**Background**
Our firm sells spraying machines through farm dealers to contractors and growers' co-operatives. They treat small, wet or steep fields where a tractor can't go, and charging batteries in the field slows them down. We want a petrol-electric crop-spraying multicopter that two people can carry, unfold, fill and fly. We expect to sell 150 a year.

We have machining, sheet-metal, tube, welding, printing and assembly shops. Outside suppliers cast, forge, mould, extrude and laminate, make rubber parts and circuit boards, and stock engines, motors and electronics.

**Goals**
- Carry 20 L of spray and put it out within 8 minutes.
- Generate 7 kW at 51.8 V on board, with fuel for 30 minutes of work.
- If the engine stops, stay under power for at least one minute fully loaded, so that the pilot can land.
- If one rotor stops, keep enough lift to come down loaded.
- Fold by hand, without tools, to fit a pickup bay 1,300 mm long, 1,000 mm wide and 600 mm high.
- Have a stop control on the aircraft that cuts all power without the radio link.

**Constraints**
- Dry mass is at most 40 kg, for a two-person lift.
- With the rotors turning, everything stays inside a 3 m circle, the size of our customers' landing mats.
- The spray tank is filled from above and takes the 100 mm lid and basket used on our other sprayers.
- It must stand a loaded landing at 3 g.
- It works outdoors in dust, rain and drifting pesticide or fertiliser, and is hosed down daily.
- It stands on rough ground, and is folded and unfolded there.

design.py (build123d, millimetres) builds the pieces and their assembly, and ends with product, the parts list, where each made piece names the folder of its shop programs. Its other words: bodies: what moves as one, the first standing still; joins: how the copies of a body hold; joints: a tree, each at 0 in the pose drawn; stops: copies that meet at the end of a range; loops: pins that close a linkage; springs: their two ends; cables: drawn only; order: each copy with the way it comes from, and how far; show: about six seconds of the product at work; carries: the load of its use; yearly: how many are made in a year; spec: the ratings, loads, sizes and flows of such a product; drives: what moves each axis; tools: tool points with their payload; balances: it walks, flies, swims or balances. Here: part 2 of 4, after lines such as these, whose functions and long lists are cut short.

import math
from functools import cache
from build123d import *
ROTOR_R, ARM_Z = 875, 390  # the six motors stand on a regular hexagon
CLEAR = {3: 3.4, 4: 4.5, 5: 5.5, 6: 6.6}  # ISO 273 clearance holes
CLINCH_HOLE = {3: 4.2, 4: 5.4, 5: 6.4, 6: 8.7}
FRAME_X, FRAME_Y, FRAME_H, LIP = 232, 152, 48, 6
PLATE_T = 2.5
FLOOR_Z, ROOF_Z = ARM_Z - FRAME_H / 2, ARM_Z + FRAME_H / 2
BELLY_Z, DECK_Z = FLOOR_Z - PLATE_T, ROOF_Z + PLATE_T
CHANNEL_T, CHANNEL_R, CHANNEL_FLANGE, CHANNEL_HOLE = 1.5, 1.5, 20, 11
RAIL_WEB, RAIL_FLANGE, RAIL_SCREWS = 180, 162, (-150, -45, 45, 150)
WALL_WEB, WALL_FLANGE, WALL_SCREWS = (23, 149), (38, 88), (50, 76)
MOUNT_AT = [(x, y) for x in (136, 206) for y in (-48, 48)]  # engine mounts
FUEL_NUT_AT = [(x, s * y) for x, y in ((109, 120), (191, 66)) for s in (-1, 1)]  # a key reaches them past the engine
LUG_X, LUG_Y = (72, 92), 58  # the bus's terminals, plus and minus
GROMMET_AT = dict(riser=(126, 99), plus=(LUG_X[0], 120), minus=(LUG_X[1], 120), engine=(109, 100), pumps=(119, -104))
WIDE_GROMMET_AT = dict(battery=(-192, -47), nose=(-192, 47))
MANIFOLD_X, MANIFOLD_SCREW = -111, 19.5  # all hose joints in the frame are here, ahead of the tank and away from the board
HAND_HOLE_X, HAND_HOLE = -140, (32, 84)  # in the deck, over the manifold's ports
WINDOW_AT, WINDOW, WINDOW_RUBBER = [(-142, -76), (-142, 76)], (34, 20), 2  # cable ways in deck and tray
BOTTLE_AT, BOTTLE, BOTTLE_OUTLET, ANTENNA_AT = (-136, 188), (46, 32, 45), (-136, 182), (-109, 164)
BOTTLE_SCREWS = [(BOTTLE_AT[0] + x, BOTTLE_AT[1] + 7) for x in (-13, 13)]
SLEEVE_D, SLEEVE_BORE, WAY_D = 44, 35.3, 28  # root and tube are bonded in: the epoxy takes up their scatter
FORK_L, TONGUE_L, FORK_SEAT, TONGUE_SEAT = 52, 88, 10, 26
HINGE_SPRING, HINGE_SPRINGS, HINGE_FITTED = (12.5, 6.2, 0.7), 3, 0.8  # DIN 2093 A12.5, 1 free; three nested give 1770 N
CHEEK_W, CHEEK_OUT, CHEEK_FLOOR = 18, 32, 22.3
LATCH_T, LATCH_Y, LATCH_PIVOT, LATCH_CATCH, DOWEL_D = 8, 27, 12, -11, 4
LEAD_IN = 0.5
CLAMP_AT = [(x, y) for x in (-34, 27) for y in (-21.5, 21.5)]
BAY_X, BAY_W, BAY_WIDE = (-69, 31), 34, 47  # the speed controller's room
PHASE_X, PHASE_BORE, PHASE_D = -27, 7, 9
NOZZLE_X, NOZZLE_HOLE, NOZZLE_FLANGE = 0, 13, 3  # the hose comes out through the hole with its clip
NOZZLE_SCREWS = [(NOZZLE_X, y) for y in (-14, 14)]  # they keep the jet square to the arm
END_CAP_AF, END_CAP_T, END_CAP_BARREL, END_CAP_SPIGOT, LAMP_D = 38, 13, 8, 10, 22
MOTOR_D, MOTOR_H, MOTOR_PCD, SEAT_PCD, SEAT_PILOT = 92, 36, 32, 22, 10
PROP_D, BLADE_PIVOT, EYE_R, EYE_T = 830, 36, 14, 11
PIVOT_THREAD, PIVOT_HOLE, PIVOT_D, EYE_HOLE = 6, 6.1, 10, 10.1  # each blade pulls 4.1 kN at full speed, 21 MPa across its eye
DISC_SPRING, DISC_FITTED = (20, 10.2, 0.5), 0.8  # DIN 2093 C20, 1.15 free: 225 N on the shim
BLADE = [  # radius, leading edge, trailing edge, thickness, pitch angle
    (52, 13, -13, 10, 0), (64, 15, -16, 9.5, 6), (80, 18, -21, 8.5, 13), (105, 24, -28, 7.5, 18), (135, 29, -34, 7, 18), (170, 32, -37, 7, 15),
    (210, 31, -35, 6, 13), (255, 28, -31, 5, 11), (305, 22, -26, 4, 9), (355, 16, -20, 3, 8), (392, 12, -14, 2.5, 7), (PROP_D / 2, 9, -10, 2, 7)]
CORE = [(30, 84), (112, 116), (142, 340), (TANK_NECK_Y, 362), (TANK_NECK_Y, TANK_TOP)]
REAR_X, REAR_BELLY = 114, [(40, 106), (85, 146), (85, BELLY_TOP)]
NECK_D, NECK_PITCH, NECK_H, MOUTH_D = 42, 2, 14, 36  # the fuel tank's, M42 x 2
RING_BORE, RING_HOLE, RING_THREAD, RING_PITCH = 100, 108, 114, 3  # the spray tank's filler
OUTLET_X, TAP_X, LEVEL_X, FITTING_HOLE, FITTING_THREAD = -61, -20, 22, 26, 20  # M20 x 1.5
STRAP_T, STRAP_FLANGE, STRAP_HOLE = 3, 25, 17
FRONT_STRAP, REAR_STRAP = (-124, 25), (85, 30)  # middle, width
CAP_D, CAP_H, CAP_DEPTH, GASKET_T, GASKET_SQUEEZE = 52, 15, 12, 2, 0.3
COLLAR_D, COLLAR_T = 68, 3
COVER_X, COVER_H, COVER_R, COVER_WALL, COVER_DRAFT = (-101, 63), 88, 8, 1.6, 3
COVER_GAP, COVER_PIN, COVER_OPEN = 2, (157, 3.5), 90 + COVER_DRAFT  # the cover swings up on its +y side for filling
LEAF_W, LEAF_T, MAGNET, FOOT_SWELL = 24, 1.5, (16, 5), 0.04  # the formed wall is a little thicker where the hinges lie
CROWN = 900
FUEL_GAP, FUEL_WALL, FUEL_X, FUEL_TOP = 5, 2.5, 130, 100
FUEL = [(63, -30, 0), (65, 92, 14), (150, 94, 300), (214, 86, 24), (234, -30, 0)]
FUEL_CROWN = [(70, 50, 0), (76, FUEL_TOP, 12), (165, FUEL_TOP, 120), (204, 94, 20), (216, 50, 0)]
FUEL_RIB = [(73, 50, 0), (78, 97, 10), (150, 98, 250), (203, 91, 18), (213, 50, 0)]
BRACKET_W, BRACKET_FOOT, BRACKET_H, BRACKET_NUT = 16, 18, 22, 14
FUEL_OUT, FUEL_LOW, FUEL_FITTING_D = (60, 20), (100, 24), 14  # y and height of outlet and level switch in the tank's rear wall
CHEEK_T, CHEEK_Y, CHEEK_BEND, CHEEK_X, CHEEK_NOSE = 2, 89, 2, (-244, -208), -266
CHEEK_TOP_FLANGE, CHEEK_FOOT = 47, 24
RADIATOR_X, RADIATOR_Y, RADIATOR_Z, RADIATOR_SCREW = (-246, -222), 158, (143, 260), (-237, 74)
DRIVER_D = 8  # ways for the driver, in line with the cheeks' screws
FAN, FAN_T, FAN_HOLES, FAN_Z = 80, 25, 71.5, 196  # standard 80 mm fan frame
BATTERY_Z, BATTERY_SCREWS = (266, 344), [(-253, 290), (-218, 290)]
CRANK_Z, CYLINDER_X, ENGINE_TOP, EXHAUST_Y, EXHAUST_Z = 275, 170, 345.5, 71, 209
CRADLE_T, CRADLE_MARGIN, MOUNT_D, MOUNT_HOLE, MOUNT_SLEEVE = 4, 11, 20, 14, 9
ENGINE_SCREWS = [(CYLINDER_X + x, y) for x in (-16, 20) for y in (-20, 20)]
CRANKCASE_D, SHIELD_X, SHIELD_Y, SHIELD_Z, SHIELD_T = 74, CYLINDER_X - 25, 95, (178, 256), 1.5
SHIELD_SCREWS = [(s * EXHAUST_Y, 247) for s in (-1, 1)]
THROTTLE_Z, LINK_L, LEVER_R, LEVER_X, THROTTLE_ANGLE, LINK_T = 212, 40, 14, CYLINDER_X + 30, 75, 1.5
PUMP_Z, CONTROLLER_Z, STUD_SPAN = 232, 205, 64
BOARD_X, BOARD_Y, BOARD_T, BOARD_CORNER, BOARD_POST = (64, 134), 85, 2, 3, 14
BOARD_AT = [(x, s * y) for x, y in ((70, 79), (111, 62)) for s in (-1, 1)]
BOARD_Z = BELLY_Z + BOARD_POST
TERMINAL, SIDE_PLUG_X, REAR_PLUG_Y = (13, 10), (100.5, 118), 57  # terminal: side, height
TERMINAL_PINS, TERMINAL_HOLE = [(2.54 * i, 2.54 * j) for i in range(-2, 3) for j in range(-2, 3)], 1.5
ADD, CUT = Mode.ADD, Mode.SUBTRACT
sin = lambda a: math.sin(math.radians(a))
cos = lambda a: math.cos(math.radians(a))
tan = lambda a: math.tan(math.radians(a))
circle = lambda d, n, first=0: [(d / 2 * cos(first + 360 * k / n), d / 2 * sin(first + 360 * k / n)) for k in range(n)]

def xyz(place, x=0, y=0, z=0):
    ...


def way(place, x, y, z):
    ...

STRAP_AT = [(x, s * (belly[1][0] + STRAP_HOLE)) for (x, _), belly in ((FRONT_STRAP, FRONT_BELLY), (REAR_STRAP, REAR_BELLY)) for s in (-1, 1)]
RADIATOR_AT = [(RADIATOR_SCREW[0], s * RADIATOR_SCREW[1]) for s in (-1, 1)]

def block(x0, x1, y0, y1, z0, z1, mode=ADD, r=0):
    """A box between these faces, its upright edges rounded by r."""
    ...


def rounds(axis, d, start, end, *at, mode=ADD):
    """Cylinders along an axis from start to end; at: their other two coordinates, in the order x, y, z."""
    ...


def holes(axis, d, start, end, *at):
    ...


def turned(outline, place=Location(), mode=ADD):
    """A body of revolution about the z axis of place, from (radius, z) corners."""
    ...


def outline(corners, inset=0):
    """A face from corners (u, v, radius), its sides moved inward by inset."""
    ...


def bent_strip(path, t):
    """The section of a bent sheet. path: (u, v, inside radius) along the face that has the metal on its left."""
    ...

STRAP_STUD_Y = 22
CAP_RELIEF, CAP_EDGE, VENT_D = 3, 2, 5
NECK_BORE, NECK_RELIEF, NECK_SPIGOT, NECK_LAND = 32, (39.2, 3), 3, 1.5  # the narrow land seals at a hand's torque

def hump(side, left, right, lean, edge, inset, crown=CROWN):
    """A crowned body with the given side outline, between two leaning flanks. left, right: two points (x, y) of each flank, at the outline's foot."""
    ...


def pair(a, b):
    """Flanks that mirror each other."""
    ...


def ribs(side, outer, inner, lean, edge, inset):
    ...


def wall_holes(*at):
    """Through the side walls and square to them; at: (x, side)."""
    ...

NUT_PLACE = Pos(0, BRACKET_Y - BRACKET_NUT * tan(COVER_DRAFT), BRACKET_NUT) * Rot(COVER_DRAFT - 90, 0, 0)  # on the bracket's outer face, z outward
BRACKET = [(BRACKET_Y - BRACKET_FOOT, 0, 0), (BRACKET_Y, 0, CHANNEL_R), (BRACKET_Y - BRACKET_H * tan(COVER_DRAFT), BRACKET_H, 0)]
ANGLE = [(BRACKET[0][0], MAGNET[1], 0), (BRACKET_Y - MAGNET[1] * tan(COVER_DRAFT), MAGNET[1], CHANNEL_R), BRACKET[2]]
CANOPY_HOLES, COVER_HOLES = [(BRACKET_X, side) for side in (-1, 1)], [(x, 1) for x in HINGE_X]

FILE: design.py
def cover_body(inset=0, below=0):
    slant = inset / cos(COVER_DRAFT) - below * tan(COVER_DRAFT)
    with BuildPart() as part:
        with BuildSketch(Plane.XY.offset(-below)):
            with Locations((sum(COVER_X) / 2, 0)):
                Rectangle(COVER_X[1] - COVER_X[0] - 2 * slant, 2 * (FRAME_Y - slant))
        extrude(amount=COVER_H - inset + below, taper=COVER_DRAFT)
        fillet([e for e in part.edges() if e.center().Z > 1], COVER_R - inset)
    return part.part


def make_cover():
    with BuildPart() as part:
        add(cover_body(0, 5))
        add(cover_body(COVER_WALL, 6), mode=CUT)
        split(bisect_by=Plane.XY.offset(COVER_GAP))
        wall_holes(*COVER_HOLES)
    return part.part


def make_cover_bracket():
    with BuildPart() as part:
        extrude(Plane.YZ * bent_strip(BRACKET, CHANNEL_T), BRACKET_W / 2, both=True)
        holes("z", CLEAR[4], 0, CHANNEL_T, (0, FRAME_Y - CHANNEL_HOLE))
        with Locations(NUT_PLACE):
            Cylinder(CLINCH_HOLE[4] / 2, 6, mode=CUT)
    return part.part


def make_cover_angle():
    """Bonded into the cover: on one side it lies on a magnet, on the other it holds the nut of a hinge's screw."""
    with BuildPart() as part:
        extrude(Plane.YZ * bent_strip(ANGLE, CHANNEL_T), BRACKET_W / 2, both=True)
        with Locations(NUT_PLACE):
            Cylinder(CLINCH_HOLE[4] / 2, 6, mode=CUT)
    return part.part


FUEL_FOOT_R, FUEL_SEAT = 7, FUEL_TOP + 1


@cache
def fuel_tank_body(inset=0):
    """z = 0 on the deck."""
    with BuildPart() as part:
        add(hump(FUEL, *pair((0, FRAME_Y), (FRAME_X, FRAME_Y)), COVER_DRAFT, 12, inset))
        split(bisect_by=Plane.XY.offset(FUEL_GAP + inset))
        fillet(part.faces().sort_by(Axis.Z)[0].edges(), FUEL_FOOT_R - inset)
        add(hump(FUEL_CROWN, *pair((70, 92), (216, 86)), 25, 8, inset))
        add(ribs(FUEL_RIB, ((73, 144), (213, 142)), ((73, 68), (213, 66)), 20, 7, inset))
        with BuildSketch(Plane((FUEL_X, 0, FUEL_SEAT), x_dir=(1, 0, 0), z_dir=(0, -1, 0))):  # the filler's flat seat
            add(outline([(-COLLAR_D / 2 - 1, 0, 6), (-COLLAR_D / 2 - 17, -8, 0), (0, -24, 0), (COLLAR_D / 2 + 17, -8, 0), (COLLAR_D / 2 + 1, 0, 6)], inset))
            split(bisect_by=Plane.YZ)
        revolve(axis=Axis((FUEL_X, 0, 0), (0, 0, 1)))
    return part.part


def rear_wall(y, z):
    """A place on the fuel tank's rear wall: z outward, x down the wall."""
    (x0, z0, _), (x1, z1, _) = FUEL[-2:]
    lean, r = (x1 - x0) / (z0 - z1), math.hypot(y, z + CROWN)
    normal = Vector(1, lean * y / r, lean * (z + CROWN) / r)
    return Plane((x0 + lean * (z0 + CROWN - r), y, z), x_dir=Vector(0, 1, 0).cross(normal), z_dir=normal).location


FUEL_NUT_D, FUEL_FITTINGS = 12, [rear_wall(*FUEL_OUT), rear_wall(*FUEL_LOW)]


def make_fuel_tank():
    with BuildPart() as part:
        add(fuel_tank_body())
        add(fuel_tank_body(FUEL_WALL), mode=CUT)
        holes("z", MOUTH_D, FUEL_SEAT - 10, FUEL_SEAT, (FUEL_X, 0))
        holes("z", FUEL_NUT_D, 0, 10, *FUEL_NUT_AT)
        with Locations(*FUEL_FITTINGS):
            Cylinder(FUEL_FITTING_D / 2, 4 * FUEL_WALL, mode=CUT)
    return part.part


# Nose
CHEEK = [(CHEEK_Y - CHEEK_FOOT, RADIATOR_Z[1], 0), (CHEEK_Y, RADIATOR_Z[1], CHEEK_BEND), (CHEEK_Y, BELLY_Z, CHEEK_BEND), (CHEEK_Y - CHEEK_TOP_FLANGE, BELLY_Z, 0)]
CHEEK_WING = [(CHEEK_X[0], RADIATOR_Z[1] + 5), (CHEEK_X[0], BELLY_Z - 12), (CHEEK_NOSE, BATTERY_Z[1]), (CHEEK_NOSE, RADIATOR_Z[1] + 5)]


def nose_cheek(side):
    with BuildPart() as part:
        extrude(Plane.YZ.offset(CHEEK_X[0]) * bent_strip(CHEEK, CHEEK_T), CHEEK_X[1] - CHEEK_X[0], dir=(1, 0, 0))
        extrude(Plane.XZ.offset(-CHEEK_Y) * outline([(x, z, 0) for x, z in CHEEK_WING]), CHEEK_T, dir=(0, -1, 0))
        holes("z", CLEAR[4], BELLY_Z - CHEEK_T, BELLY_Z, *[(CHANNEL_HOLE - FRAME_X, y) for y in WALL_SCREWS])
        holes("z", CLEAR[5], RADIATOR_Z[1], RADIATOR_Z[1] + CHEEK_T, RADIATOR_SCREW)
        holes("z", DRIVER_D, BELLY_Z - CHEEK_T, BELLY_Z, RADIATOR_SCREW)
        holes("z", DRIVER_D, RADIATOR_Z[1], RADIATOR_Z[1] + CHEEK_T, (CHANNEL_HOLE - FRAME_X, WALL_SCREWS[1]))
        holes("y", CLEAR[5], 0, FRAME_Y, *BATTERY_SCREWS)
        if side < 0:
            mirror(about=Plane.XZ, mode=Mode.REPLACE)
    return part.part


def make_right_cheek():
    return nose_cheek(1)


def make_left_cheek():
    return nose_cheek(-1)


def make_throttle_link():
    with BuildPart() as part:
        with BuildSketch():
            SlotCenterToCenter(LINK_L, 8)
        extrude(amount=LINK_T)
        holes("z", 3.2, 0, LINK_T, *circle(LINK_L, 2))
    return part.part


CONTROLLER_PAD = (46, 72, 3)


def make_damping_pad():
    with BuildPart() as part:
        block(-CONTROLLER_PAD[0] / 2, CONTROLLER_PAD[0] / 2, -CONTROLLER_PAD[1] / 2, CONTROLLER_PAD[1] / 2, 0, CONTROLLER_PAD[2], r=4)
    return part.part


def make_distribution_board():
    with BuildPart() as part:
        block(*BOARD_X, -BOARD_Y, BOARD_Y, 0, BOARD_T, r=BOARD_CORNER)
        holes("z", 3.2, 0, BOARD_T, *BOARD_AT)
        holes("z", TERMINAL_HOLE, 0, BOARD_T, *[(x + u, s * LUG_Y + v) for x in LUG_X for s in (-1, 1) for u, v in TERMINAL_PINS])
    return part.part


# Standard parts
BUTTON = {3: (5.7, 1.65, 2), 4: (7.6, 2.2, 2.5), 5: (9.5, 2.75, 3), 6: (10.5, 3.3, 4)}  # ISO 7380: head, height, key
SOCKET_CAP = {4: (7, 4, 3)}  # ISO 4762
LOCKNUT = {4: (7, 3.2, 5), 5: (8, 4.7, 6.2), 6: (10, 5.2, 7)}  # ISO 10511: flats, hexagon, overall
CLINCH_BODY = {3: (6.3, 1.5), 4: (7.9, 2), 5: (8.7, 2), 6: (11, 4)}


def hexagon(flats, z0, z1, mode=ADD):
    with BuildSketch(Plane.XY.offset(z0)) as plan:
        RegularPolygon(flats / 2, 6, major_radius=False)
    extrude(plan.sketch, z1 - z0, mode=mode)


def shank(d, length):
    return [(d / 2, 0), (d / 2, 0.12 * d - length), (0.38 * d, -length), (0, -length)]


def button_screw(d, length):
    head, high, key = BUTTON[d]
    with BuildPart() as part:
        turned([(0, high), (0.2 * head, high), (0.45 * head, 0.4 * high), (head / 2, 0.15 * high), (head / 2, 0), *shank(d, length)])
        hexagon(key, 0.4 * high, high, CUT)
    return part.part


def cap_screw(d, length):
    head, high, key = SOCKET_CAP[d]
    with BuildPart() as part:
        turned([(0, high), (0.45 * head, high), (head / 2, 0.9 * high), (head / 2, 0), *shank(d, length)])
        hexagon(key, 0.45 * high, high, CUT)
    return part.part


def make_tapping_screw():
    with BuildPart() as part:
        turned([(0, 2.9), (2.25, 2.9), (3.3, 1.7), (3.3, 0), (1.75, 0), (1.75, -10.2), (0.35, -13), (0, -13)])
        block(-1.9, 1.9, -0.4, 0.4, 1, 2.9, CUT)
        block(-0.4, 0.4, -1.9, 1.9, 1, 2.9, CUT)
    return part.part


def locknut(d):
    flats, high, overall = LOCKNUT[d]
    with BuildPart() as part:
        hexagon(flats, 0, high)
        turned([(0, high), (0.47 * flats, high), (0.4 * flats, overall), (0, overall)])
        holes("z", d, 0, overall)
    return part.part


def clinch_nut(d):
    with BuildPart() as part:
        rounds("z", CLINCH_BODY[d][0], 0, CLINCH_BODY[d][1])
        rounds("z", CLINCH_HOLE[d], -0.9, 0)
        holes("z", d, -1, CLINCH_BODY[d][1])
    return part.part


def ring(outside, bore, high):
    with BuildPart() as part:
        rounds("z", outside, 0, high)
        if bore:
            holes("z", bore, 0, high)
    return part.part


def make_thumb_screw():
    with BuildPart() as part:
        turned([(0, 4), (5, 4), (6, 3), (6, 0), *shank(4, 8)])
    return part.part


def make_peg():
    return button_screw(4, 8)


LEAF_PLACE = NUT_PLACE * Pos(0, 0, COVER_WALL + FOOT_SWELL)
LEAF_OFF = (COVER_PIN[0] - FRAME_Y + COVER_PIN[1] * tan(COVER_DRAFT)) * cos(COVER_DRAFT) - LEAF_T - FOOT_SWELL  # from the pin to the moving leaf


def make_deck_leaf():
    """The fixed half of a cover hinge, with its pin and the stop for the open cover; z = 0 on the deck."""
    (y, z), half = COVER_PIN, LEAF_W / 2
    with BuildPart() as part:
        block(-half, half, FRAME_Y - BRACKET_FOOT, y, 0, LEAF_T)
        rounds("x", 2 * z, -half, half, COVER_PIN)
        block(-half, half, y, y + 5, 0, z + LEAF_OFF)
        block(-5.1, 5.1, FRAME_Y, y + 5, 0, 3 * z, CUT)
        rounds("x", 3, -half, half, COVER_PIN)
        holes("z", CLEAR[4], 0, LEAF_T, (0, FRAME_Y - CHANNEL_HOLE))
    return part.part


def make_cover_leaf():
    y, z = COVER_PIN
    with BuildPart() as part:
        with BuildSketch(Plane(LEAF_PLACE)) as leaf:
            with Locations((0, BRACKET_NUT - z)):
                Rectangle(LEAF_W, BRACKET_H - z, align=(Align.CENTER, Align.MAX))
            Circle(CLEAR[4] / 2, mode=CUT)
        extrude(leaf.sketch, LEAF_T)
        rounds("x", 2 * z, -5, 5, COVER_PIN)
        block(-5, 5, y - LEAF_OFF - 1, y, z + 0.5, 2 * z)
        holes("x", 3.1, -5, 5, COVER_PIN)
    return part.part


def make_magnet():
    with BuildPart() as part:
        rounds("z", MAGNET[0], 0, MAGNET[1])
        holes("z", CLEAR[4], 0, MAGNET[1])
        holes("z", 8, MAGNET[1] / 2, MAGNET[1])
    return part.part


def make_deck_plug():
    """z = 0 on the deck's underside."""
    with BuildPart() as part:
        for grow, z0, z1, mode in ((1, -1.5, 0, ADD), (0, 0, PLATE_T, ADD), (1.5, PLATE_T, PLATE_T + 1.5, ADD), (-WINDOW_RUBBER, -1.5, PLATE_T, CUT)):
            x, y = (size / 2 + grow for size in HAND_HOLE)
            block(-x, x, -y, y, z0, z1, mode, r=8 + grow)
    return part.part


LUG_H = TERMINAL[1] + 3.5


def make_terminal_boot():
    """Covers a terminal, its lug and its screw, and keeps the lug from turning; z = 0 on the board, the lead toward +y."""
    inside = TERMINAL[0] / 2 + 0.5
    with BuildPart() as part:
        block(-inside - 1.5, inside + 1.5, -inside - 1.5, inside + 1.5, 0, LUG_H + 6, r=2)
        block(-inside, inside, -inside, inside, 0, LUG_H + 4.5, CUT)
        holes("y", 8, 0, 2 * inside, (0, LUG_H))
    return part.part


def make_link_clip():
    with BuildPart() as part:
        add(ring(6, 2.3, 0.6))
        block(0, 3, -0.97, 0.97, 0, 0.6, CUT)
    return part.part


def grommet(bore_d, hole_d, t=PLATE_T):
    """z = 0 on the plate's underside."""
    bore, hole, lip = bore_d / 2, hole_d / 2, hole_d / 2 + 1.2
    with BuildPart() as part:
        turned([(bore, -1.5), (lip, -1.5), (lip, 0), (hole, 0), (hole, t), (lip, t), (lip, t + 1.5), (bore, t + 1.5)])
    return part.part


def make_cable_sleeve():  # keeps the harness off the hinge's edges
    r = WAY_D / 2 - 0.05
    with BuildPart() as part:
        turned([(r - 0.5, 0.6), (r, 0.6), (r, FORK_SEAT - 0.5), (r - 2, FORK_SEAT - 0.5), (r - 2, 2.5)])
    return part.part


def window_grommet(t):
    """z = 0 on the plate's underside."""
    with BuildPart() as part:
        for grow, z0, z1, mode in ((3, -1.5, 0, ADD), (0, 0, t, ADD), (3, t, t + 1.5, ADD), (-2 * WINDOW_RUBBER, -1.5, t + 1.5, CUT)):
            with BuildSketch(Plane.XY.offset(z0)):
                SlotOverall(WINDOW[0] + grow, WINDOW[1] + grow)
            extrude(amount=z1 - z0, mode=mode)
    return part.part


def hose_clamp(d):
    """z = 0 at the barb's tip. Barbs are drawn with the hose's end on them."""
    with BuildPart() as part:
        rounds("z", d + 1.2, -6.5, -0.5)
        block(0, d / 2 + 3, -1.5, 1.5, -6.5, -0.5)
        holes("z", d, -7, 0)
    return part.part


def make_breather():
    """Lets air in, lets pressure out, and holds liquid back; z = 0 on the cap's underside."""
    r, t = VENT_D / 2, CAP_H - CAP_DEPTH
    with BuildPart() as part:
        turned([(1, -2.5), (r - 0.5, -2.5), (r + 0.6, 0), (r, 0), (r, t), (r + 1.5, t), (r + 1, t + 0.8), (1, t + 0.8)])
    return part.part


def make_disc_spring():
    """As fitted, its inner edge down."""
    outside, bore, t = DISC_SPRING
    with BuildPart() as part:
        turned([(bore / 2, 0), (bore / 2 + 0.4, 0), (outside / 2, DISC_FITTED - t), (outside / 2, DISC_FITTED), (outside / 2 - 0.4, DISC_FITTED), (bore / 2, t)])
    return part.part


def make_hinge_spring():
    """As fitted, its outer edge down."""
    outside, bore, t = HINGE_SPRING
    with BuildPart() as part:
        turned([(bore / 2, HINGE_FITTED - t), (outside / 2, 0), (outside / 2, t), (bore / 2, HINGE_FITTED)])
    return part.part


def make_dowel():
    r, c = DOWEL_D / 2, 0.4
    with BuildPart() as part:
        turned([(0, 0), (r - c, 0), (r, c), (r, CHEEK_W - c), (r - c, CHEEK_W), (0, CHEEK_W)])
    return part.part


def make_tank_nut():
    """A spin-weld boss with a blind insert, whose flange is the tank's foot; z = 0 on the deck."""
    with BuildPart() as part:
        rounds("z", 20, 0, FUEL_GAP)
        rounds("z", FUEL_NUT_D, FUEL_GAP, 17)
        holes("z", 5, 0, 14)
    return part.part


MOUNT_H = BELLY_Z - ENGINE_TOP - CRADLE_T


MOUNT_LENGTH, SNUBBER = 2 * MOUNT_H + CRADLE_T, (24, 2)


def make_engine_mount():
    """One of two rubbers that clasp the cradle; z = 0 on the cradle. The weight presses the lower one, and a bolt runs through both."""
    bore, r = MOUNT_SLEEVE / 2, MOUNT_D / 2
    with BuildPart() as part:
        turned([(bore, -CRADLE_T / 2), (MOUNT_HOLE / 2, -CRADLE_T / 2), (MOUNT_HOLE / 2, 0), (r, 0), (r, MOUNT_H - 2), (r - 1, MOUNT_H), (bore, MOUNT_H)])
    return part.part


def make_mount_sleeve():
    """With the washer that catches the cradle if the rubber fails; z = 0 under the washer."""
    (d, t), r = SNUBBER, MOUNT_SLEEVE / 2
    with BuildPart() as part:
        turned([(3.2, 0), (d / 2, 0), (d / 2, t), (r, t), (r, t + MOUNT_LENGTH), (3.2, t + MOUNT_LENGTH)])
    return part.part


# Rotor motor, z = 0 at its foot
BEARING = (12, 24, 6)  # 6901
BEARING_Z, STATOR_D, STATOR_Z, STATOR_TEETH, POLES, POST_D = (2, 18), 81, (9, 27), 36, 40, 30
YOKE_R, TOOTH_W, TOOTH_SHOE, STATOR_SEAT = (24, 27), 2.8, (1.2, 5.2), 16  # a stack of 0.2 insulated laminations
COIL_SPAN, COIL_W, END_TURN = (27.5, 39), (4.4, 6.2), 2  # 13 turns of 0.85 wire on each tooth, in star with four paths to a phase
POLE_MAGNET, FLUX_RING_R = (2, 5.2), (43, 45)  # the magnets are bonded into a steel ring, which closes their flux


def make_motor_base():
    with BuildPart() as part:
        turned([(13, 0), (43, 0), (44, 1), (44, 5), (21, 5), (21, STATOR_Z[0]), (YOKE_R[0], STATOR_Z[0]), (YOKE_R[0], STATOR_SEAT), (POST_D / 2, STATOR_SEAT), (POST_D / 2, 24),
                (12, 24), (12, BEARING_Z[1]), (10.5, BEARING_Z[1]), (10.5, BEARING_Z[0] + BEARING[2]), (12, BEARING_Z[0] + BEARING[2]), (12, 1), (13, 1)])
        holes("z", 12.5, 0, 5, *circle(-2 * PHASE_X, 6))
        holes("z", 4, 0, 8.5, *circle(MOTOR_PCD, 4, 45))
    return part.part


def make_motor_stator():
    (low, high), neck = STATOR_Z, STATOR_D / 2 - TOOTH_SHOE[0]
    with BuildPart() as part:
        with BuildSketch(Plane.XY.offset(low)):
            Circle(YOKE_R[1])
            with PolarLocations(neck, STATOR_TEETH):
                Rectangle(neck - YOKE_R[0], TOOTH_W, align=(Align.MAX, Align.CENTER))
                Rectangle(*TOOTH_SHOE, align=(Align.MIN, Align.CENTER))
            Circle(STATOR_D / 2, mode=Mode.INTERSECT)
            Circle(YOKE_R[0], mode=CUT)
        extrude(amount=high - low)
    return part.part


def make_motor_winding():
    """The room that the coils fill, and the ring of their links, where the phase leads end."""
    (low, high), (inner, outer), (narrow, wide) = STATOR_Z, COIL_SPAN, COIL_W
    with BuildPart() as part:
        with BuildSketch(Plane.XY.offset(low - END_TURN)):
            with PolarLocations(0, STATOR_TEETH):
                Polygon((inner, -narrow / 2), (outer, -wide / 2), (outer, wide / 2), (inner, narrow / 2), align=None)
        extrude(amount=high - low + 2 * END_TURN)
        turned([(inner - 3, low - END_TURN), (inner + 3, low - END_TURN), (inner + 3, low), (inner - 3, low)])
        add(make_motor_stator(), mode=CUT)
    return part.part


def make_motor_bell():
    r = MOTOR_D / 2
    with BuildPart() as part:
        turned([(0, 0.8), (7.5, 0.8), (7.5, BEARING_Z[0]), (6, BEARING_Z[0]), (6, 24), (7.5, 24), (7.5, 25), (16, 25), (16, 30.5), (r - 2, 30), (r - 2, STATOR_Z[1]),
                (FLUX_RING_R[1], STATOR_Z[1]), (FLUX_RING_R[1], 6), (r, 6), (r, 30), (r - 3, 33),
                (17, 33), (17, MOTOR_H), (SEAT_PILOT / 2 - 0.03, MOTOR_H), (SEAT_PILOT / 2 - 0.03, MOTOR_H + 3), (SEAT_PILOT / 2 - 1, MOTOR_H + 4), (0, MOTOR_H + 4)])
        holes("z", 4, 25, MOTOR_H, *circle(SEAT_PCD, 4, 45))
    return part.part


def make_motor_magnets():
    with BuildPart() as part:
        with BuildSketch(Plane.XY.offset(STATOR_Z[0])):
            Circle(FLUX_RING_R[1])
            Circle(FLUX_RING_R[0], mode=CUT)
            with PolarLocations(FLUX_RING_R[0], POLES):
                Rectangle(*POLE_MAGNET, align=(Align.MAX, Align.CENTER))
        extrude(amount=STATOR_Z[1] - STATOR_Z[0])
    return part.part


def blade(hand):
    """About its pivot, along +x; hand 1 turns counterclockwise seen from above."""
    def aerofoil(radius, lead, trail, thick, pitch):
        chord, camber = lead - trail, 0.035 * (lead - trail) * min(pitch / 10, 1)
        spot = lambda s, up: Vector(radius - BLADE_PIVOT, hand * (y := lead - s * chord), y * tan(pitch) + 4 * camber * s * (1 - s) + up * thick / 2)
        form = ((0.04, 0.55), (0.3, 1), (0.7, 0.72 if pitch > 6 else 0.95), (1, 0.5 / thick if pitch > 6 else 0.5))
        skin = [spot(s, up) for s, up in form[::-1]] + [spot(0, 0)] + [spot(s, -up) for s, up in form]
        return Face(Wire([Edge.make_spline(skin, parameters=list(range(len(skin)))), Edge.make_line(skin[-1], skin[0])]))
    with BuildPart() as part:
        loft([aerofoil(*row) for row in BLADE])
        rounds("z", 2 * EYE_R, -EYE_T / 2, EYE_T / 2)
        block(0, BLADE[0][0] - BLADE_PIVOT + 4, -EYE_R, EYE_R, -EYE_T / 2, EYE_T / 2)
        holes("z", EYE_HOLE, -EYE_T, EYE_T)
    return part.part


def make_ccw_blade():
    return blade(1)


def make_cw_blade():  # three rotors turn each way
    return blade(-1)


ESC_X, ESC_H, ESC_PLUG_W, ESC_CAPACITOR = (-31, 30), 13, 19, (12.5, -61, 15)  # capacitor: across, x, height of its axis


def make_speed_controller():
    """An open board on a heat spreader, cut to the bay; z = 0 on its underside. Its capacitors lie under the hood, over the harness's plugs."""
    (d, x, z), half, near, far = ESC_CAPACITOR, BAY_W / 2 - 0.5, CLAMP_AT[0][0], CLAMP_AT[-1][0]
    with BuildPart() as part:
        block(x - 3, ESC_X[1], -half, half, 0, ESC_H, r=4.5)
        block(near + 6, far - 6, 1 - BAY_WIDE / 2, BAY_WIDE / 2 - 1, 0, ESC_H, r=4.5)
        block(BAY_X[0], ESC_X[0], -ESC_PLUG_W / 2, ESC_PLUG_W / 2, 0, ESC_H, CUT)
        rounds("y", d, 1.5 - half, half - 1.5, (x, z))
        holes("z", 9, 0, ESC_H, *circle(MOTOR_PCD, 4, 45))
        holes("z", PHASE_D + 4, ESC_H - 5, ESC_H, (PHASE_X, 0))
    return part.part


def make_lamp():
    """z = 0 on the end cap's face."""
    with BuildPart() as part:
        turned([(0, -12), (LAMP_D / 2 - 0.1, -12), (LAMP_D / 2 - 0.1, 0), (13, 0), (13, 1), (9, 2), (0, 2)])
    return part.part


NOZZLE_BARB = 13


def make_nozzle():
    """The holder; z = 0 under the pod."""
    spigot = NOZZLE_HOLE / 2 - 0.2
    with BuildPart() as part:
        turned([(0, NOZZLE_BARB), (3, NOZZLE_BARB), (3, 5.5), (spigot - LEAD_IN, 5.5), (spigot, 5), (spigot, 0), (6, 0), (6, -12), (0, -12)])
        with BuildSketch():
            SlotCenterToCenter(2 * NOZZLE_SCREWS[1][1], 14, rotation=90)
        extrude(amount=-NOZZLE_FLANGE)
        holes("z", CLEAR[4], -NOZZLE_FLANGE, 0, *[(0, y) for _, y in NOZZLE_SCREWS])
        holes("z", 3, -12, NOZZLE_BARB)
    return part.part


def make_nozzle_tip():  # it comes off by hand with the strainer
    with BuildPart() as part:
        turned([(6, -5), (9, -5), (9, -13), (4, -14), (3, -17), (0.4, -17), (0.4, -14), (1.5, -12), (6, -12)])
        for s in (-1, 1):
            block(s * 8, s * 13, -1, 1, -13, -5)
    return part.part


# Generator set, drawn in place
HEAD_Y, HEAD_BARB, BARB_L = 108, (CYLINDER_X - 18, 92, CRANK_Z + 42), 18
HEAD_PORTS = [Pos(HEAD_BARB[0], s * HEAD_BARB[1], HEAD_BARB[2]) * Rot(0, 0, heading) * Rot(0, 90, 0) * Pos(0, 0, BARB_L) for s, heading in ((-1, 223), (1, 120))]
CRANKCASE_X, ALTERNATOR_X, ALTERNATOR_D, SERVO_X = (CYLINDER_X - 38, CYLINDER_X + 52), (CYLINDER_X + 60, CYLINDER_X + 108), 130, CYLINDER_X + 44
WINDING_X, CRANK_NOSE = (ALTERNATOR_X[0] + 6, ALTERNATOR_X[1] - 10), CRANKCASE_X[0] + 8
SERVO_Z = THROTTLE_Z - LINK_L
SERVO_SCREWS = [(0, SERVO_Z - 34), (0, SERVO_Z + 14)]
FUEL_INLET = (CYLINDER_X, 42, 331)  # the pulse pump's barb, far from the exhaust


def make_engine():
    """Crankcase, water-jacketed cylinders, throttle body and the alternator's stator."""
    with BuildPart() as part:
        rounds("x", CRANKCASE_D, *CRANKCASE_X, (0, CRANK_Z))
        block(CYLINDER_X - 26, CYLINDER_X + 30, -30, 30, CRANK_Z, ENGINE_TOP, r=9)
        for s in (-1, 1):
            rounds("y", 52, 0, s * 84, (CYLINDER_X, CRANK_Z))
            rounds("y", 58, s * 80, s * (HEAD_Y - 4), (CYLINDER_X + 2, CRANK_Z))
            rounds("y", 44, s * 84, s * HEAD_Y, (CYLINDER_X + 2, CRANK_Z))
            rounds("z", 18, CRANK_Z, HEAD_BARB[2] + 9, (HEAD_BARB[0], s * HEAD_BARB[1]))
            block(CYLINDER_X - 18, CYLINDER_X + 18, s * (EXHAUST_Y - 16), s * (EXHAUST_Y + 16), CRANK_Z - 34, CRANK_Z - 5, r=5)
        for port in HEAD_PORTS:
            turned([(0, 0), (8, 0), (8, -BARB_L), (0, -BARB_L)], port)
        rounds("x", 10, SHIELD_X, CYLINDER_X, *SHIELD_SCREWS)
        rounds("z", 32, 195, CRANK_Z, (CYLINDER_X, 0))
        rounds("x", 12, CYLINDER_X - 19, LEVER_X - 6, (0, THROTTLE_Z))
        rounds("y", 6, 0, FUEL_INLET[1], FUEL_INLET[::2])
        block(SERVO_X, SERVO_X + 4, -22, 12, SERVO_Z - 40, CRANK_Z - 20)
        rounds("x", 36, CRANKCASE_X[1], WINDING_X[0], (0, CRANK_Z))
        rounds("x", ALTERNATOR_D - 18, *WINDING_X, (0, CRANK_Z))
        holes("x", 20.1, CRANK_NOSE, WINDING_X[1], (0, CRANK_Z))
        holes("z", 22, 195, 234, (CYLINDER_X, 0))
        holes("x", 5.1, CYLINDER_X - 17, LEVER_X, (0, THROTTLE_Z))
        block(SERVO_X, SERVO_X + 4, -10.3, 12, SERVO_Z - 30.3, SERVO_Z + 10.3, CUT)
        holes("x", 3, SERVO_X, SERVO_X + 4, *SERVO_SCREWS)
        holes("x", 4, SHIELD_X, SHIELD_X + 10, *SHIELD_SCREWS)
        holes("z", 6, ENGINE_TOP - 15, ENGINE_TOP, *ENGINE_SCREWS)
    return part.part


def make_crankshaft():
    """With the alternator's magnet bell."""
    (x0, x1), r, nose, hub = ALTERNATOR_X, ALTERNATOR_D / 2, CRANK_NOSE + 0.5, WINDING_X[1] + 0.5
    with BuildPart() as part:
        turned([(0, nose), (10, nose), (10, hub), (18, hub), (18, x1 - 4), (r - 7, x1 - 4), (r - 7, x0), (r, x0), (r, x1 - 3), (r - 3, x1), (0, x1)], Pos(0, 0, CRANK_Z) * Rot(0, 90, 0))
        holes("x", 22, x1 - 5, x1, *[(y, CRANK_Z + z) for y, z in circle(76, 6)])
    return part.part


LEVER = (LEVER_R * cos(THROTTLE_ANGLE / 2), -LEVER_R * sin(THROTTLE_ANGLE / 2))  # throttle shut
LINK_X = LEVER_X - LINK_T - 0.2


def lever(z):
    """An arm about x with the link's pin, grooved for its clip."""
    with BuildSketch(Plane.YZ.offset(LEVER_X)) as arm:
        with Locations((LEVER[0] / 2, z + LEVER[1] / 2)):
            SlotCenterToCenter(LEVER_R, 8, rotation=-THROTTLE_ANGLE / 2)
    extrude(arm.sketch, 3)
    turned([(0, 0), (1.5, 0), (1.5, 1.9), (1.15, 1.9), (1.15, 2.55), (1.5, 2.55), (1.5, 3.6), (0, 3.6)], Pos(LEVER_X, LEVER[0], z + LEVER[1]) * Rot(0, -90, 0))


def make_throttle():
    with BuildPart() as part:
        rounds("x", 5, CYLINDER_X - 16.8, LEVER_X + 1, (0, THROTTLE_Z))
        rounds("z", 21.5, THROTTLE_Z - 0.5, THROTTLE_Z + 0.5, (CYLINDER_X, 0))
        lever(THROTTLE_Z)
    return part.part


def make_servo():
    with BuildPart() as part:
        block(SERVO_X - 9, SERVO_X + 26, -10, 10, SERVO_Z - 30, SERVO_Z + 10)
        block(SERVO_X - 2.5, SERVO_X, -9, 9, SERVO_Z - 38, SERVO_Z + 18)
        holes("x", CLEAR[3], SERVO_X - 2.5, SERVO_X, *SERVO_SCREWS)
        holes("x", 6.1, SERVO_X - 9, SERVO_X, (0, SERVO_Z))
    return part.part

def make_servo_horn():
    with BuildPart() as part:
        rounds("x", 6, LEVER_X + 1, SERVO_X - 0.2, (0, SERVO_Z))
        lever(SERVO_Z)
    return part.part


def make_air_filter():
    with BuildPart() as part:
        turned([(0, 160), (20, 160), (22, 163), (22, 190), (17, 195), (11, 195), (11, 168), (0, 168)], Pos(CYLINDER_X, 0))
    return part.part


SILENCER_X = (244, 368)


def make_header():
    with BuildPart() as part:
        with BuildLine() as path:
            FilletPolyline((CYLINDER_X, 0, CRANK_Z - 34), (CYLINDER_X, 0, EXHAUST_Z), (SILENCER_X[0], 0, EXHAUST_Z), radius=24)
        with BuildSketch(Plane((CYLINDER_X, 0, CRANK_Z - 34))):
            Circle(15)
            Circle(14, mode=CUT)
        sweep(path=path.wire())
        turned([(14.5, -14), (18, -14), (18, 0), (14.5, 0)], Pos(SILENCER_X[0], 0, EXHAUST_Z) * Rot(0, 90, 0))
    return part.part


def make_silencer():
    x0, x1 = SILENCER_X
    with BuildPart() as part:
        turned([(14, x0), (17, x0), (17, x1 - 2), (15, x1), (9, x1), (9, x1 - 2), (16, x1 - 4), (16, x0 + 2), (14, x0 + 2)], Pos(0, 0, EXHAUST_Z) * Rot(0, 90, 0))
    return part.part


def make_plug_cap():
    """z = 0 on the cylinder head."""
    with BuildPart() as part:
        turned([(0, 0), (8, 0), (8, 8), (9, 8), (9, 24), (6, 28), (0, 28)])
    return part.part


STRAP_SIDE = REAR_BELLY[1][0] + STRAP_T
STRAP_FOOT = REAR_BELLY[0][1] - STRAP_T
HOSE_Y, HOSE_Z, PUMP_OUTLET_Z = 141, 237, PUMP_Z + 33
FOOT_T = 3


def side_foot(side, z):
    """The flange by which a unit sits on the rear strap's studs."""
    x = REAR_STRAP[0]
    block(x - 15, x + 15, side * STRAP_SIDE, side * (STRAP_SIDE + FOOT_T), z - STUD_SPAN / 2 - 7, z + STUD_SPAN / 2 + 7)
    holes("y", CLEAR[4], 0, side * FRAME_Y, (x, z - STUD_SPAN / 2), (x, z + STUD_SPAN / 2))


def make_coolant_pump():
    x = REAR_STRAP[0]
    with BuildPart() as part:
        side_foot(-1, PUMP_Z)
        turned([(0, STRAP_SIDE + 1), (23, STRAP_SIDE + 1), (23, 122), (26, 124), (26, 148), (20, 153), (10, 153), (10, 156), (0, 156)], Pos(x, 0, PUMP_Z) * Rot(90, 0, 0))
        rounds("x", 16, x - 34, x, (-HOSE_Y, HOSE_Z))
        rounds("z", 16, PUMP_Z, PUMP_OUTLET_Z, (x + 13, -HOSE_Y))
    return part.part


CONTROLLER_TOP, CONTROLLER_Y = CONTROLLER_Z + 46, 131
STOP_AT, STOP_THREAD, STOP_TRAVEL = (REAR_STRAP[0] + 20, CONTROLLER_Y, CONTROLLER_TOP - 13), 16, 3


def make_generator_controller():
    """Rectifier, starter inverter, ignition and governor in a finned case."""
    x = REAR_STRAP[0]
    with BuildPart() as part:
        side_foot(1, CONTROLLER_Z)
        block(x - 24, x + 33, STRAP_SIDE + 1, CONTROLLER_Y, CONTROLLER_Z - 24, CONTROLLER_Z + 24)
        block(x - 24, x + 33, STRAP_SIDE + 17, CONTROLLER_Y, CONTROLLER_Z - 76, CONTROLLER_TOP)
        for z in (-STUD_SPAN / 2, STUD_SPAN / 2):
            holes("y", 13, STRAP_SIDE + FOOT_T, FRAME_Y, (x, CONTROLLER_Z + z))
        for k in range(7):
            block(x - 19 + 7.2 * k, x - 15 + 7.2 * k, CONTROLLER_Y - 8, CONTROLLER_Y, CONTROLLER_Z - 76, CONTROLLER_Z + 20, CUT)
        holes("y", STOP_THREAD, CONTROLLER_Y - 15, CONTROLLER_Y, STOP_AT[::2])
    return part.part


def make_stop_switch():  # z = 0 on the controller's case
    r = STOP_THREAD / 2
    with BuildPart() as part:
        turned([(0, -12), (r, -12), (r, 0), (11, 0), (11, 8), (4.05, 8), (4.05, 0), (5.5, 0), (5.5, -6), (0, -6)])
    return part.part


def make_stop_button():
    under = 8 + STOP_TRAVEL
    with BuildPart() as part:
        turned([(0, -2), (5.4, -2), (5.4, 0), (4, 0), (4, under), (14, under), (14, under + 4), (9, under + 7), (0, under + 8)])
    return part.part


def under_foot(x):
    """The flange by which a unit hangs under a strap."""
    block(x - 12, x + 12, -STRAP_STUD_Y - 8, STRAP_STUD_Y + 8, STRAP_FOOT - FOOT_T, STRAP_FOOT)
    holes("z", CLEAR[4], STRAP_FOOT - FOOT_T, STRAP_FOOT, (x, -STRAP_STUD_Y), (x, STRAP_STUD_Y))


SPRAY_PUMP_Z, SPRAY_HEAD, SPRAY_PORT_Y, SUCTION_Z, METER_H = 72, 26, 108, 66, 42
METER_X = REAR_STRAP[0] + SPRAY_HEAD


def make_spray_pump():
    x = REAR_STRAP[0]
    with BuildPart() as part:
        under_foot(x)
        block(x - 12, x + 12, STRAP_STUD_Y + 7, 60, SPRAY_PUMP_Z, STRAP_FOOT - 1)
        rounds("y", 48, STRAP_STUD_Y + 10, SPRAY_PORT_Y - 16, (x, SPRAY_PUMP_Z))
        block(x - SPRAY_HEAD, METER_X, SPRAY_PORT_Y - 16, SPRAY_PORT_Y + 16, SPRAY_PUMP_Z - SPRAY_HEAD, SPRAY_PUMP_Z + SPRAY_HEAD, r=6)
        rounds("x", 12, x - 38, x, (SPRAY_PORT_Y, SUCTION_Z))
        holes("x", 12, METER_X - 12, METER_X, (SPRAY_PORT_Y, SPRAY_PUMP_Z))
    return part.part


def make_flow_meter():
    with BuildPart() as part:
        turned([(3, -9), (6, -9), (6, 0), (9, 0), (9, 6), (12, 8), (12, 28), (4, 32), (4, METER_H), (3, METER_H)])
    return part.part


def make_radar():
    x = FRONT_STRAP[0]
    with BuildPart() as part:
        under_foot(x)
        block(x - 20, x + 20, -14, 14, STRAP_FOOT - 18, STRAP_FOOT - 1, r=4)
    return part.part


OUTLET_BARB, OUTLET_DEEP, BOSS_DEEP = 28, 30, 8


def spin_weld_boss(bore, deep):
    """z = 0 on the tank's underside; threaded from below."""
    r, thread_r = FITTING_HOLE / 2, FITTING_THREAD / 2
    turned([(bore / 2, 3), (r, 3), (r, 0), (r + 6, 0), (r + 6, -4), (r + 1, -5), (r + 1, -deep), (thread_r, -deep), (thread_r, 0), (bore / 2, 0)])


def make_tank_outlet():
    with BuildPart() as part:
        spin_weld_boss(16.1, OUTLET_DEEP)
        rounds("y", 12, FITTING_THREAD / 2, OUTLET_BARB, (0, SUCTION_Z - CORE[0][1]))
        holes("y", 8, 0, OUTLET_BARB, (0, SUCTION_Z - CORE[0][1]))
    return part.part


def make_strainer():
    """Unscrewed by hand, it comes out for rinsing once the tank is drained."""
    r, foot = FITTING_THREAD / 2, 6 - OUTLET_DEEP
    with BuildPart() as part:
        turned([(0, 34), (8, 34), (8, foot), (r, foot), (r, -OUTLET_DEEP), (0, -OUTLET_DEEP)])
        hexagon(27, -OUTLET_DEEP - 6, -OUTLET_DEEP)
        holes("z", 13, foot, 32)
        holes("y", 8, -r, r, *[(0, z) for z in (SUCTION_Z - CORE[0][1], 8, 18, 27)])
    return part.part


def make_switch_boss():
    with BuildPart() as part:
        spin_weld_boss(16.1, BOSS_DEEP)
    return part.part


def make_level_switch():
    r = FITTING_THREAD / 2
    with BuildPart() as part:
        turned([(0, 34), (3, 34), (3, 28), (7.5, 28), (7.5, 12), (3, 12), (3, -2), (r, -2), (r, -BOSS_DEEP), (0, -BOSS_DEEP)])
        hexagon(24, -BOSS_DEEP - 4, -BOSS_DEEP)
    return part.part


TAP_Z, TAP_D, TAP_HALF, TAP_LOW, TAP_BARB = -18, 14, 11, -28, 12


def make_drain_cock():
    """z = 0 on the tank's underside. The liquid falls straight through it into a hose pushed on its barb."""
    tip = TAP_LOW - TAP_BARB
    with BuildPart() as part:
        rounds("z", FITTING_THREAD, -BOSS_DEEP, -2)
        block(-TAP_HALF, TAP_HALF, -TAP_HALF, TAP_HALF, TAP_LOW, -BOSS_DEEP, r=3)
        rounds("z", 12, tip, TAP_LOW)
        rounds("x", 2, 8, TAP_HALF + 3, (-8.5, TAP_Z + 3.5), (3.5, TAP_Z - 8))
        holes("x", TAP_D + 0.1, -TAP_HALF, TAP_HALF, (0, TAP_Z))
        holes("z", 8, tip, -2)
    return part.part


def make_drain_plug():
    """Shut; a quarter turn of the lever, downward, opens it."""
    with BuildPart() as part:
        rounds("x", TAP_D, -TAP_HALF - 0.1, TAP_HALF + 3, (0, TAP_Z))
        rounds("x", TAP_D + 2, -TAP_HALF - 1, -TAP_HALF - 0.1, (0, TAP_Z))
        block(TAP_HALF + 0.1, TAP_HALF + 3, -18, 0, TAP_Z - 2.5, TAP_Z + 2.5)
        holes("y", 8, -TAP_D, TAP_D, (0, TAP_Z))
    return part.part


BASKET_LEDGE, LID_GASKET, LID_SQUEEZE = NECK_H - 3, 3, 0.9


def make_filler_ring():  # z = 0 on the spray tank
    bore, spigot, r = RING_BORE / 2, RING_HOLE / 2, RING_THREAD / 2
    with BuildPart() as part:
        turned([(bore, -NECK_SPIGOT), (spigot, -NECK_SPIGOT), (spigot, 0), (r + 7, 0), (r + 7, COLLAR_T), (r, COLLAR_T), (r, NECK_H), (bore + 2, NECK_H), (bore + 2, BASKET_LEDGE), (bore, BASKET_LEDGE)])
    return part.part


def make_filler_basket():
    """z = 0 under its rim, on which the lid's gasket bears."""
    r, rim = RING_BORE / 2, NECK_H - BASKET_LEDGE
    with BuildPart() as part:
        turned([(0, -80), (r - 8, -80), (r - 0.5, 0), (r + 1.8, 0), (r + 1.8, rim), (r - 1.7, rim), (r - 9, -78.5), (0, -78.5)])
        with PolarLocations(r - 5, 8):
            with Locations((0, 0, -46)):
                Box(20, 24, 52, mode=CUT)
    return part.part


def make_tank_lid():  # z = 0 at its mouth
    r = RING_THREAD / 2
    with BuildPart() as part:
        turned([(r, 0), (r + 6, 0), (r + 6, CAP_H - 1), (r + 5, CAP_H), (VENT_D / 2, CAP_H), (VENT_D / 2, CAP_DEPTH), (r, CAP_DEPTH)])
        holes("z", 16, 0, CAP_H, *circle(RING_THREAD + 22, 16))
    return part.part


# Fittings of the fuel tank: z = 0 on its rear wall, x down the wall
FUEL_BOSS, COCK_THREAD, COCK_AT, COCK_BARB, COCK_TURN, PICK_UP = 4, 10, (11, 12), 30, 90, 14


def make_fuel_outlet():
    """The barb inside takes the clunk's line."""
    r, thread_r = FUEL_FITTING_D / 2, COCK_THREAD / 2
    with BuildPart() as part:
        turned([(1.5, -PICK_UP), (3, -PICK_UP), (3, -6), (r, -6), (r, 0), (r + 3, 0), (r + 3, FUEL_BOSS), (thread_r, FUEL_BOSS), (thread_r, -4), (1.5, -4)])
    return part.part


def make_fuel_cock():
    x, z = COCK_AT
    with BuildPart() as part:
        rounds("z", COCK_THREAD, -2, FUEL_BOSS)
        block(-6, x + 9, -6, 6, FUEL_BOSS, z + 7)
        rounds("x", 6, x, COCK_BARB, (0, z))
        rounds("y", 2, 0, 9, (x + 7, z - 3.5), (x - 3.5, z + 5.5))
        holes("y", 8.1, -6, 6, COCK_AT)
        holes("z", 3, -2, z + 1.5)
        holes("x", 3, 0, COCK_BARB, (0, z))
    return part.part


def make_cock_plug():
    """Open; a quarter turn of the lever shuts it."""
    x, z = COCK_AT
    with BuildPart() as part:
        rounds("y", 8, -6.1, 9, COCK_AT)
        rounds("y", 10, -7, -6.1, COCK_AT)
        block(x, x + 18, 6.1, 9, z - 2.5, z + 2.5)
        holes("x", 3, 0, COCK_BARB, (0, z))
    return part.part


def make_clunk():
    """A weighted felt filter on a soft line: it follows the fuel when the aircraft leans. Along z."""
    with BuildPart() as part:
        turned([(0, -11), (6, -11), (7, -10), (7, 5), (2.5, 6), (2.5, 11), (0, 11)])
    return part.part


def make_fuel_switch():
    r = FUEL_FITTING_D / 2
    with BuildPart() as part:
        turned([(0, -40), (6, -40), (6, -16), (3, -16), (3, -4), (r, -4), (r, 0), (r + 3, 0), (r + 3, FUEL_BOSS), (4, FUEL_BOSS + 2), (0, FUEL_BOSS + 2)])
    return part.part


MANIFOLD_DROP, MANIFOLD_L, MANIFOLD_PITCH = 12, 36, 13


def make_manifold():
    """z = 0 under the deck. Five ports face the nose, the last of them the inlet, and each end has one more."""
    ports = [(k * MANIFOLD_PITCH, -MANIFOLD_DROP) for k in range(-2, 3)]
    with BuildPart() as part:
        block(-7, 7, -MANIFOLD_L, MANIFOLD_L, -19, 0, r=2)
        rounds("x", 12, -9, 0, *ports)
        holes("y", 6, -MANIFOLD_L, MANIFOLD_L, (0, -MANIFOLD_DROP))
        holes("x", 6, -9, 0, *ports)
        holes("x", 8, -9, 0, ports[-1])
        holes("z", 4, -7, 0, (0, -MANIFOLD_SCREW), (0, MANIFOLD_SCREW))
    return part.part


FAN_AT = [(y, FAN_Z) for y in (-FAN - 0.5, 0, FAN + 0.5)]
FAN_SCREWS = circle(FAN_HOLES * math.sqrt(2), 4, 45)
GUARD_WIRE, FAN_THREAD = 1.6, 11
AIR_TRAP, FILL_BARB = (-194, -115, 296), (RADIATOR_X[1] + 9, 151, 250)


def make_radiator():
    """With its end tanks, an air trap with a bleed screw, and a barb for the coolant bottle."""
    (x0, x1), (z0, z1), (tank_x, tank_y, tank_z) = RADIATOR_X, RADIATOR_Z, AIR_TRAP
    with BuildPart() as part:
        block(x0, x1, -RADIATOR_Y, RADIATOR_Y, z0, z1, r=3)
        for y, z in FAN_AT:
            for k in range(-5, 6):
                block(x0, x1, y - 31, y + 31, z + 7 * k - 2.3, z + 7 * k + 2.3, CUT)
        rounds("x", 16, x1, x1 + 8, (119, HOSE_Z))
        block(x1 - 1, x1 + 17, tank_y - 12, tank_y + 12, z1 - 30, z1, r=3)
        block(x1 + 10, x1 + 17, tank_y - 12, tank_y + 12, z1, tank_z, r=3)  # set back, so that a key reaches the battery's screw
        block(x1 + 10, tank_x + 11, tank_y - 12, tank_y + 12, tank_z, tank_z + 36, r=3)
        rounds("z", 16, tank_z - 8, tank_z, (tank_x, tank_y))
        rounds("z", 8, tank_z + 36, tank_z + 41, (tank_x - 4, tank_y))
        rounds("x", 8, x1 - 3, FILL_BARB[0], FILL_BARB[1:])
        holes("x", 4, x0, x0 + FAN_THREAD, *[(y + a, z + b) for y, z in FAN_AT for a, b in FAN_SCREWS])
        holes("z", 5, z1 - 13, z1, *RADIATOR_AT)
    return part.part


BOTTLE_BARB = 12


def make_coolant_bottle():
    """The loop's high point and filler, open to the sky beside the canopy; z = 0 on its shelf."""
    (x, y), (length, width, high) = BOTTLE_AT, BOTTLE
    with BuildPart() as part:
        block(x - length / 2, x + length / 2, y - width / 2, y + width / 2, 0, high, r=9)
        fillet(part.faces().sort_by(Axis.Z)[-1].edges(), 6)
        turned([(0, high), (8, high), (8, high + 6), (11, high + 6), (11, high + 13), (10, high + 14), (0, high + 14)], Pos(x, y))
        rounds("z", 8, -BOTTLE_BARB, 0, BOTTLE_OUTLET)
        holes("z", 4, 0, 8, *BOTTLE_SCREWS)
    return part.part


ANTENNA_STUD = 12


def make_antenna():
    """z = 0 on its shelf."""
    with BuildPart() as part:
        turned([(0, -ANTENNA_STUD), (3, -ANTENNA_STUD), (3, 0), (5.5, 0), (5.5, 22), (4, 26), (3, 94), (2, 96), (0, 96)])
    return part.part


def make_fan_frame():
    """z = 0 on the radiator."""
    with BuildPart() as part:
        block(-FAN / 2, FAN / 2, -FAN / 2, FAN / 2, 0, FAN_T, r=4)
        holes("z", FAN - 4, 0, FAN_T)
        with BuildSketch():
            Circle(16)
            Rectangle(FAN - 2, 3)
            Rectangle(3, FAN - 2)
        extrude(amount=3)
        rounds("z", 10, 3, 18)
        holes("z", CLEAR[4], 0, FAN_T, *FAN_SCREWS)
    return part.part


def make_fan_wheel():
    with BuildPart() as part:
        with PolarLocations(25, 7):
            with Locations(Pos(0, 0, 14) * Rot(42, 0, 0)):
                Box(22, 22, 1.2)
        rounds("z", 36, 3.5, FAN_T - 1)
        holes("z", 10.1, 3.5, 18.2)
    return part.part


def make_fan_guard():  # its gaps stop a 12 mm finger
    with BuildPart() as part:
        with BuildSketch():
            for r in (28, 17):
                Circle(r + GUARD_WIRE / 2)
                Circle(r - GUARD_WIRE / 2, mode=CUT)
            for turn in (45, -45):
                Rectangle(FAN_HOLES * math.sqrt(2), GUARD_WIRE, rotation=turn)
            with Locations(*FAN_SCREWS):
                Circle(CLEAR[4] / 2 + GUARD_WIRE)
                Circle(CLEAR[4] / 2, mode=CUT)
        extrude(amount=GUARD_WIRE)
    return part.part


# The tips of the hose barbs
COCK_PLACE, FUEL_SWITCH_PLACE = (Pos(0, 0, DECK_Z) * place for place in FUEL_FITTINGS)
FUEL_TIP, OUTLET_TIP, BOTTLE_TIP = xyz(COCK_PLACE, COCK_BARB, 0, COCK_AT[1]), (OUTLET_X, OUTLET_BARB, SUCTION_Z), (*BOTTLE_OUTLET, BELLY_Z - BOTTLE_BARB)
SUCTION_TIP, METER_TIP = (REAR_STRAP[0] - 38, SPRAY_PORT_Y, SUCTION_Z), (METER_X + METER_H, SPRAY_PORT_Y, SPRAY_PUMP_Z)
PUMP_INLET, PUMP_OUTLET = (REAR_STRAP[0] - 34, -HOSE_Y, HOSE_Z), (REAR_STRAP[0] + 13, -HOSE_Y, PUMP_OUTLET_Z)
RADIATOR_INLET, RADIATOR_OUTLET = (RADIATOR_X[1] + 8, 119, HOSE_Z), (*AIR_TRAP[:2], AIR_TRAP[2] - 8)

BATTERY_Y, PLUG_Z = CHEEK_Y - CHEEK_T, 300
BULLET_D, BULLET_GRIP, BULLET_Y = 7, 0.04, 26  # 7 mm sprung bullet contacts


def make_battery():
    with BuildPart() as part:
        block(CHEEK_NOSE, CHEEK_X[1], -BATTERY_Y, BATTERY_Y, *BATTERY_Z)
        fillet(part.edges().filter_by(Axis.Y), 3)
        for s in (-1, 1):
            holes("y", 5, s * (BATTERY_Y - 12), s * BATTERY_Y, *BATTERY_SCREWS)
        holes("x", BULLET_D, CHEEK_NOSE, CHEEK_NOSE + 14, (-BULLET_Y, PLUG_Z), (BULLET_Y, PLUG_Z))
    return part.part


def make_disconnect():
    """z = 0 on the battery's face."""
    with BuildPart() as part:
        block(-44, 44, -17, 17, 0, 20, r=9)
        fillet(part.faces().sort_by(Axis.Z)[-1].edges(), 4)
        rounds("z", BULLET_D + BULLET_GRIP, -13, 0, (-BULLET_Y, 0), (BULLET_Y, 0))
        holes("z", 12, 16, 20, (-30, 0), (30, 0))
    return part.part


SOCKET_DEEP, SOCKET_Z = 3, 6


def case(length, width, height):
    """A cased module with a row of sockets in each side; z = 0 on its underside."""
    with BuildPart() as part:
        block(-length / 2, length / 2, -width / 2, width / 2, 0, height, r=3)
        chamfer(part.faces().sort_by(Axis.Z)[-1].edges(), 1)
        for s in (-1, 1):
            block(s * (length / 2 - SOCKET_DEEP), s * length / 2, 5 - width / 2, width / 2 - 5, SOCKET_Z - 3, SOCKET_Z + 3, CUT)
            block(8 - length / 2, length / 2 - 8, s * (width / 2 - SOCKET_DEEP), s * width / 2, SOCKET_Z - 3, SOCKET_Z + 3, CUT)
    return part.part


def make_gnss_receiver():
    with BuildPart() as part:
        turned([(0, 0), (18, 0), (18, 8), (14, 12), (0, 13)])
    return part.part


# Where every copy stands, what it moves with, how it is joined and when it goes in
# Metal screws without a locknut go in with medium threadlocker, which is not among the joins
PLACES, bodies, joins, order = {}, {"frame": []}, [], []
joints, stops, drives, springs, cables = [], [], [], [], []
UP, DOWN = (0, 0, 1), (0, 0, -1)


def copies(piece, *places, body="frame"):
    """Books copies of a piece, and gives their names."""
    booked = PLACES.setdefault(piece, [])
    names = [f"{piece}-{len(booked) + k + 1}" for k in range(len(places))]
    booked.extend(places)
    bodies.setdefault(body, []).extend(names)
    return names


def facing(at, direction, frame=Location()):
    """A place in frame whose z points in that direction."""
    return frame * Plane(at, z_dir=direction).location


def put(names, direction=None, travel=30, steps=order):
    steps.append({"put": names} | ({"from": direction, "travel": travel} if direction else {}))
    return names


def fit(piece, spots, direction, travel=30, frame=Location(), body="frame", steps=order):
    """Books screws, nuts and the like at these spots, and puts them in along their axis."""
    return put(copies(piece, *[facing(at, direction, frame) for at in spots], body=body), way(frame, *direction), travel, steps)


def group(name, steps, direction, travel, into=order):
    into.append({"group": name, "steps": steps})
    put(["@" + name], direction, travel, into)


def join(names, to, how):
    joins.extend([name, to, how] for name in names)


def clamp_hose(d, unit, *places, steps=order):
    """Spring clamps on a unit's barbs, each placed at the tip with its z toward the hose."""
    for place in places:
        join(put(copies(f"Hose clamp {d}", place), way(place, 0, 0, 1), 8, steps), unit, "clamp")


level = lambda spots, z: [(x, y, z) for x, y in spots]

# Bottom plate, with what stands on it
[bottom] = put(copies("Bottom plate", Pos(0, 0, BELLY_Z)))
join(fit("Clinch nut M5", level(STRAP_AT, FLOOR_Z), UP), bottom, "press")
join(put(copies("Board post", *[Pos(x, y, BELLY_Z) for x, y in BOARD_AT]), DOWN), bottom, "press")
for piece, spots in (("Grommet", GROMMET_AT), ("Wide grommet", WIDE_GROMMET_AT)):
    join(put(copies(piece, *[Pos(x, y, BELLY_Z) for x, y in spots.values()]), DOWN), bottom, "snap")
join(fit("Clinch nut M6", level(MOUNT_AT, FLOOR_Z), UP), bottom, "press")
[board] = put(copies("Distribution board", Pos(0, 0, BOARD_Z)), UP)
fit("Screw M3x6", level(BOARD_AT, BOARD_Z + BOARD_T), UP)

# Channels, each with its clinch nuts, and the arm roots
channels = [("Side rail", Rot(0, 0, a) * Pos(0, -FRAME_Y, ARM_Z), RAIL_SCREWS) for a in (0, 180)]
channels += [("End wall", Pos(0, 0, ARM_Z) * Rot(0, 0, a) * Rot(0, flip, 0) * Pos(0, -FRAME_X), WALL_SCREWS) for a in (90, -90) for flip in (0, 180)]
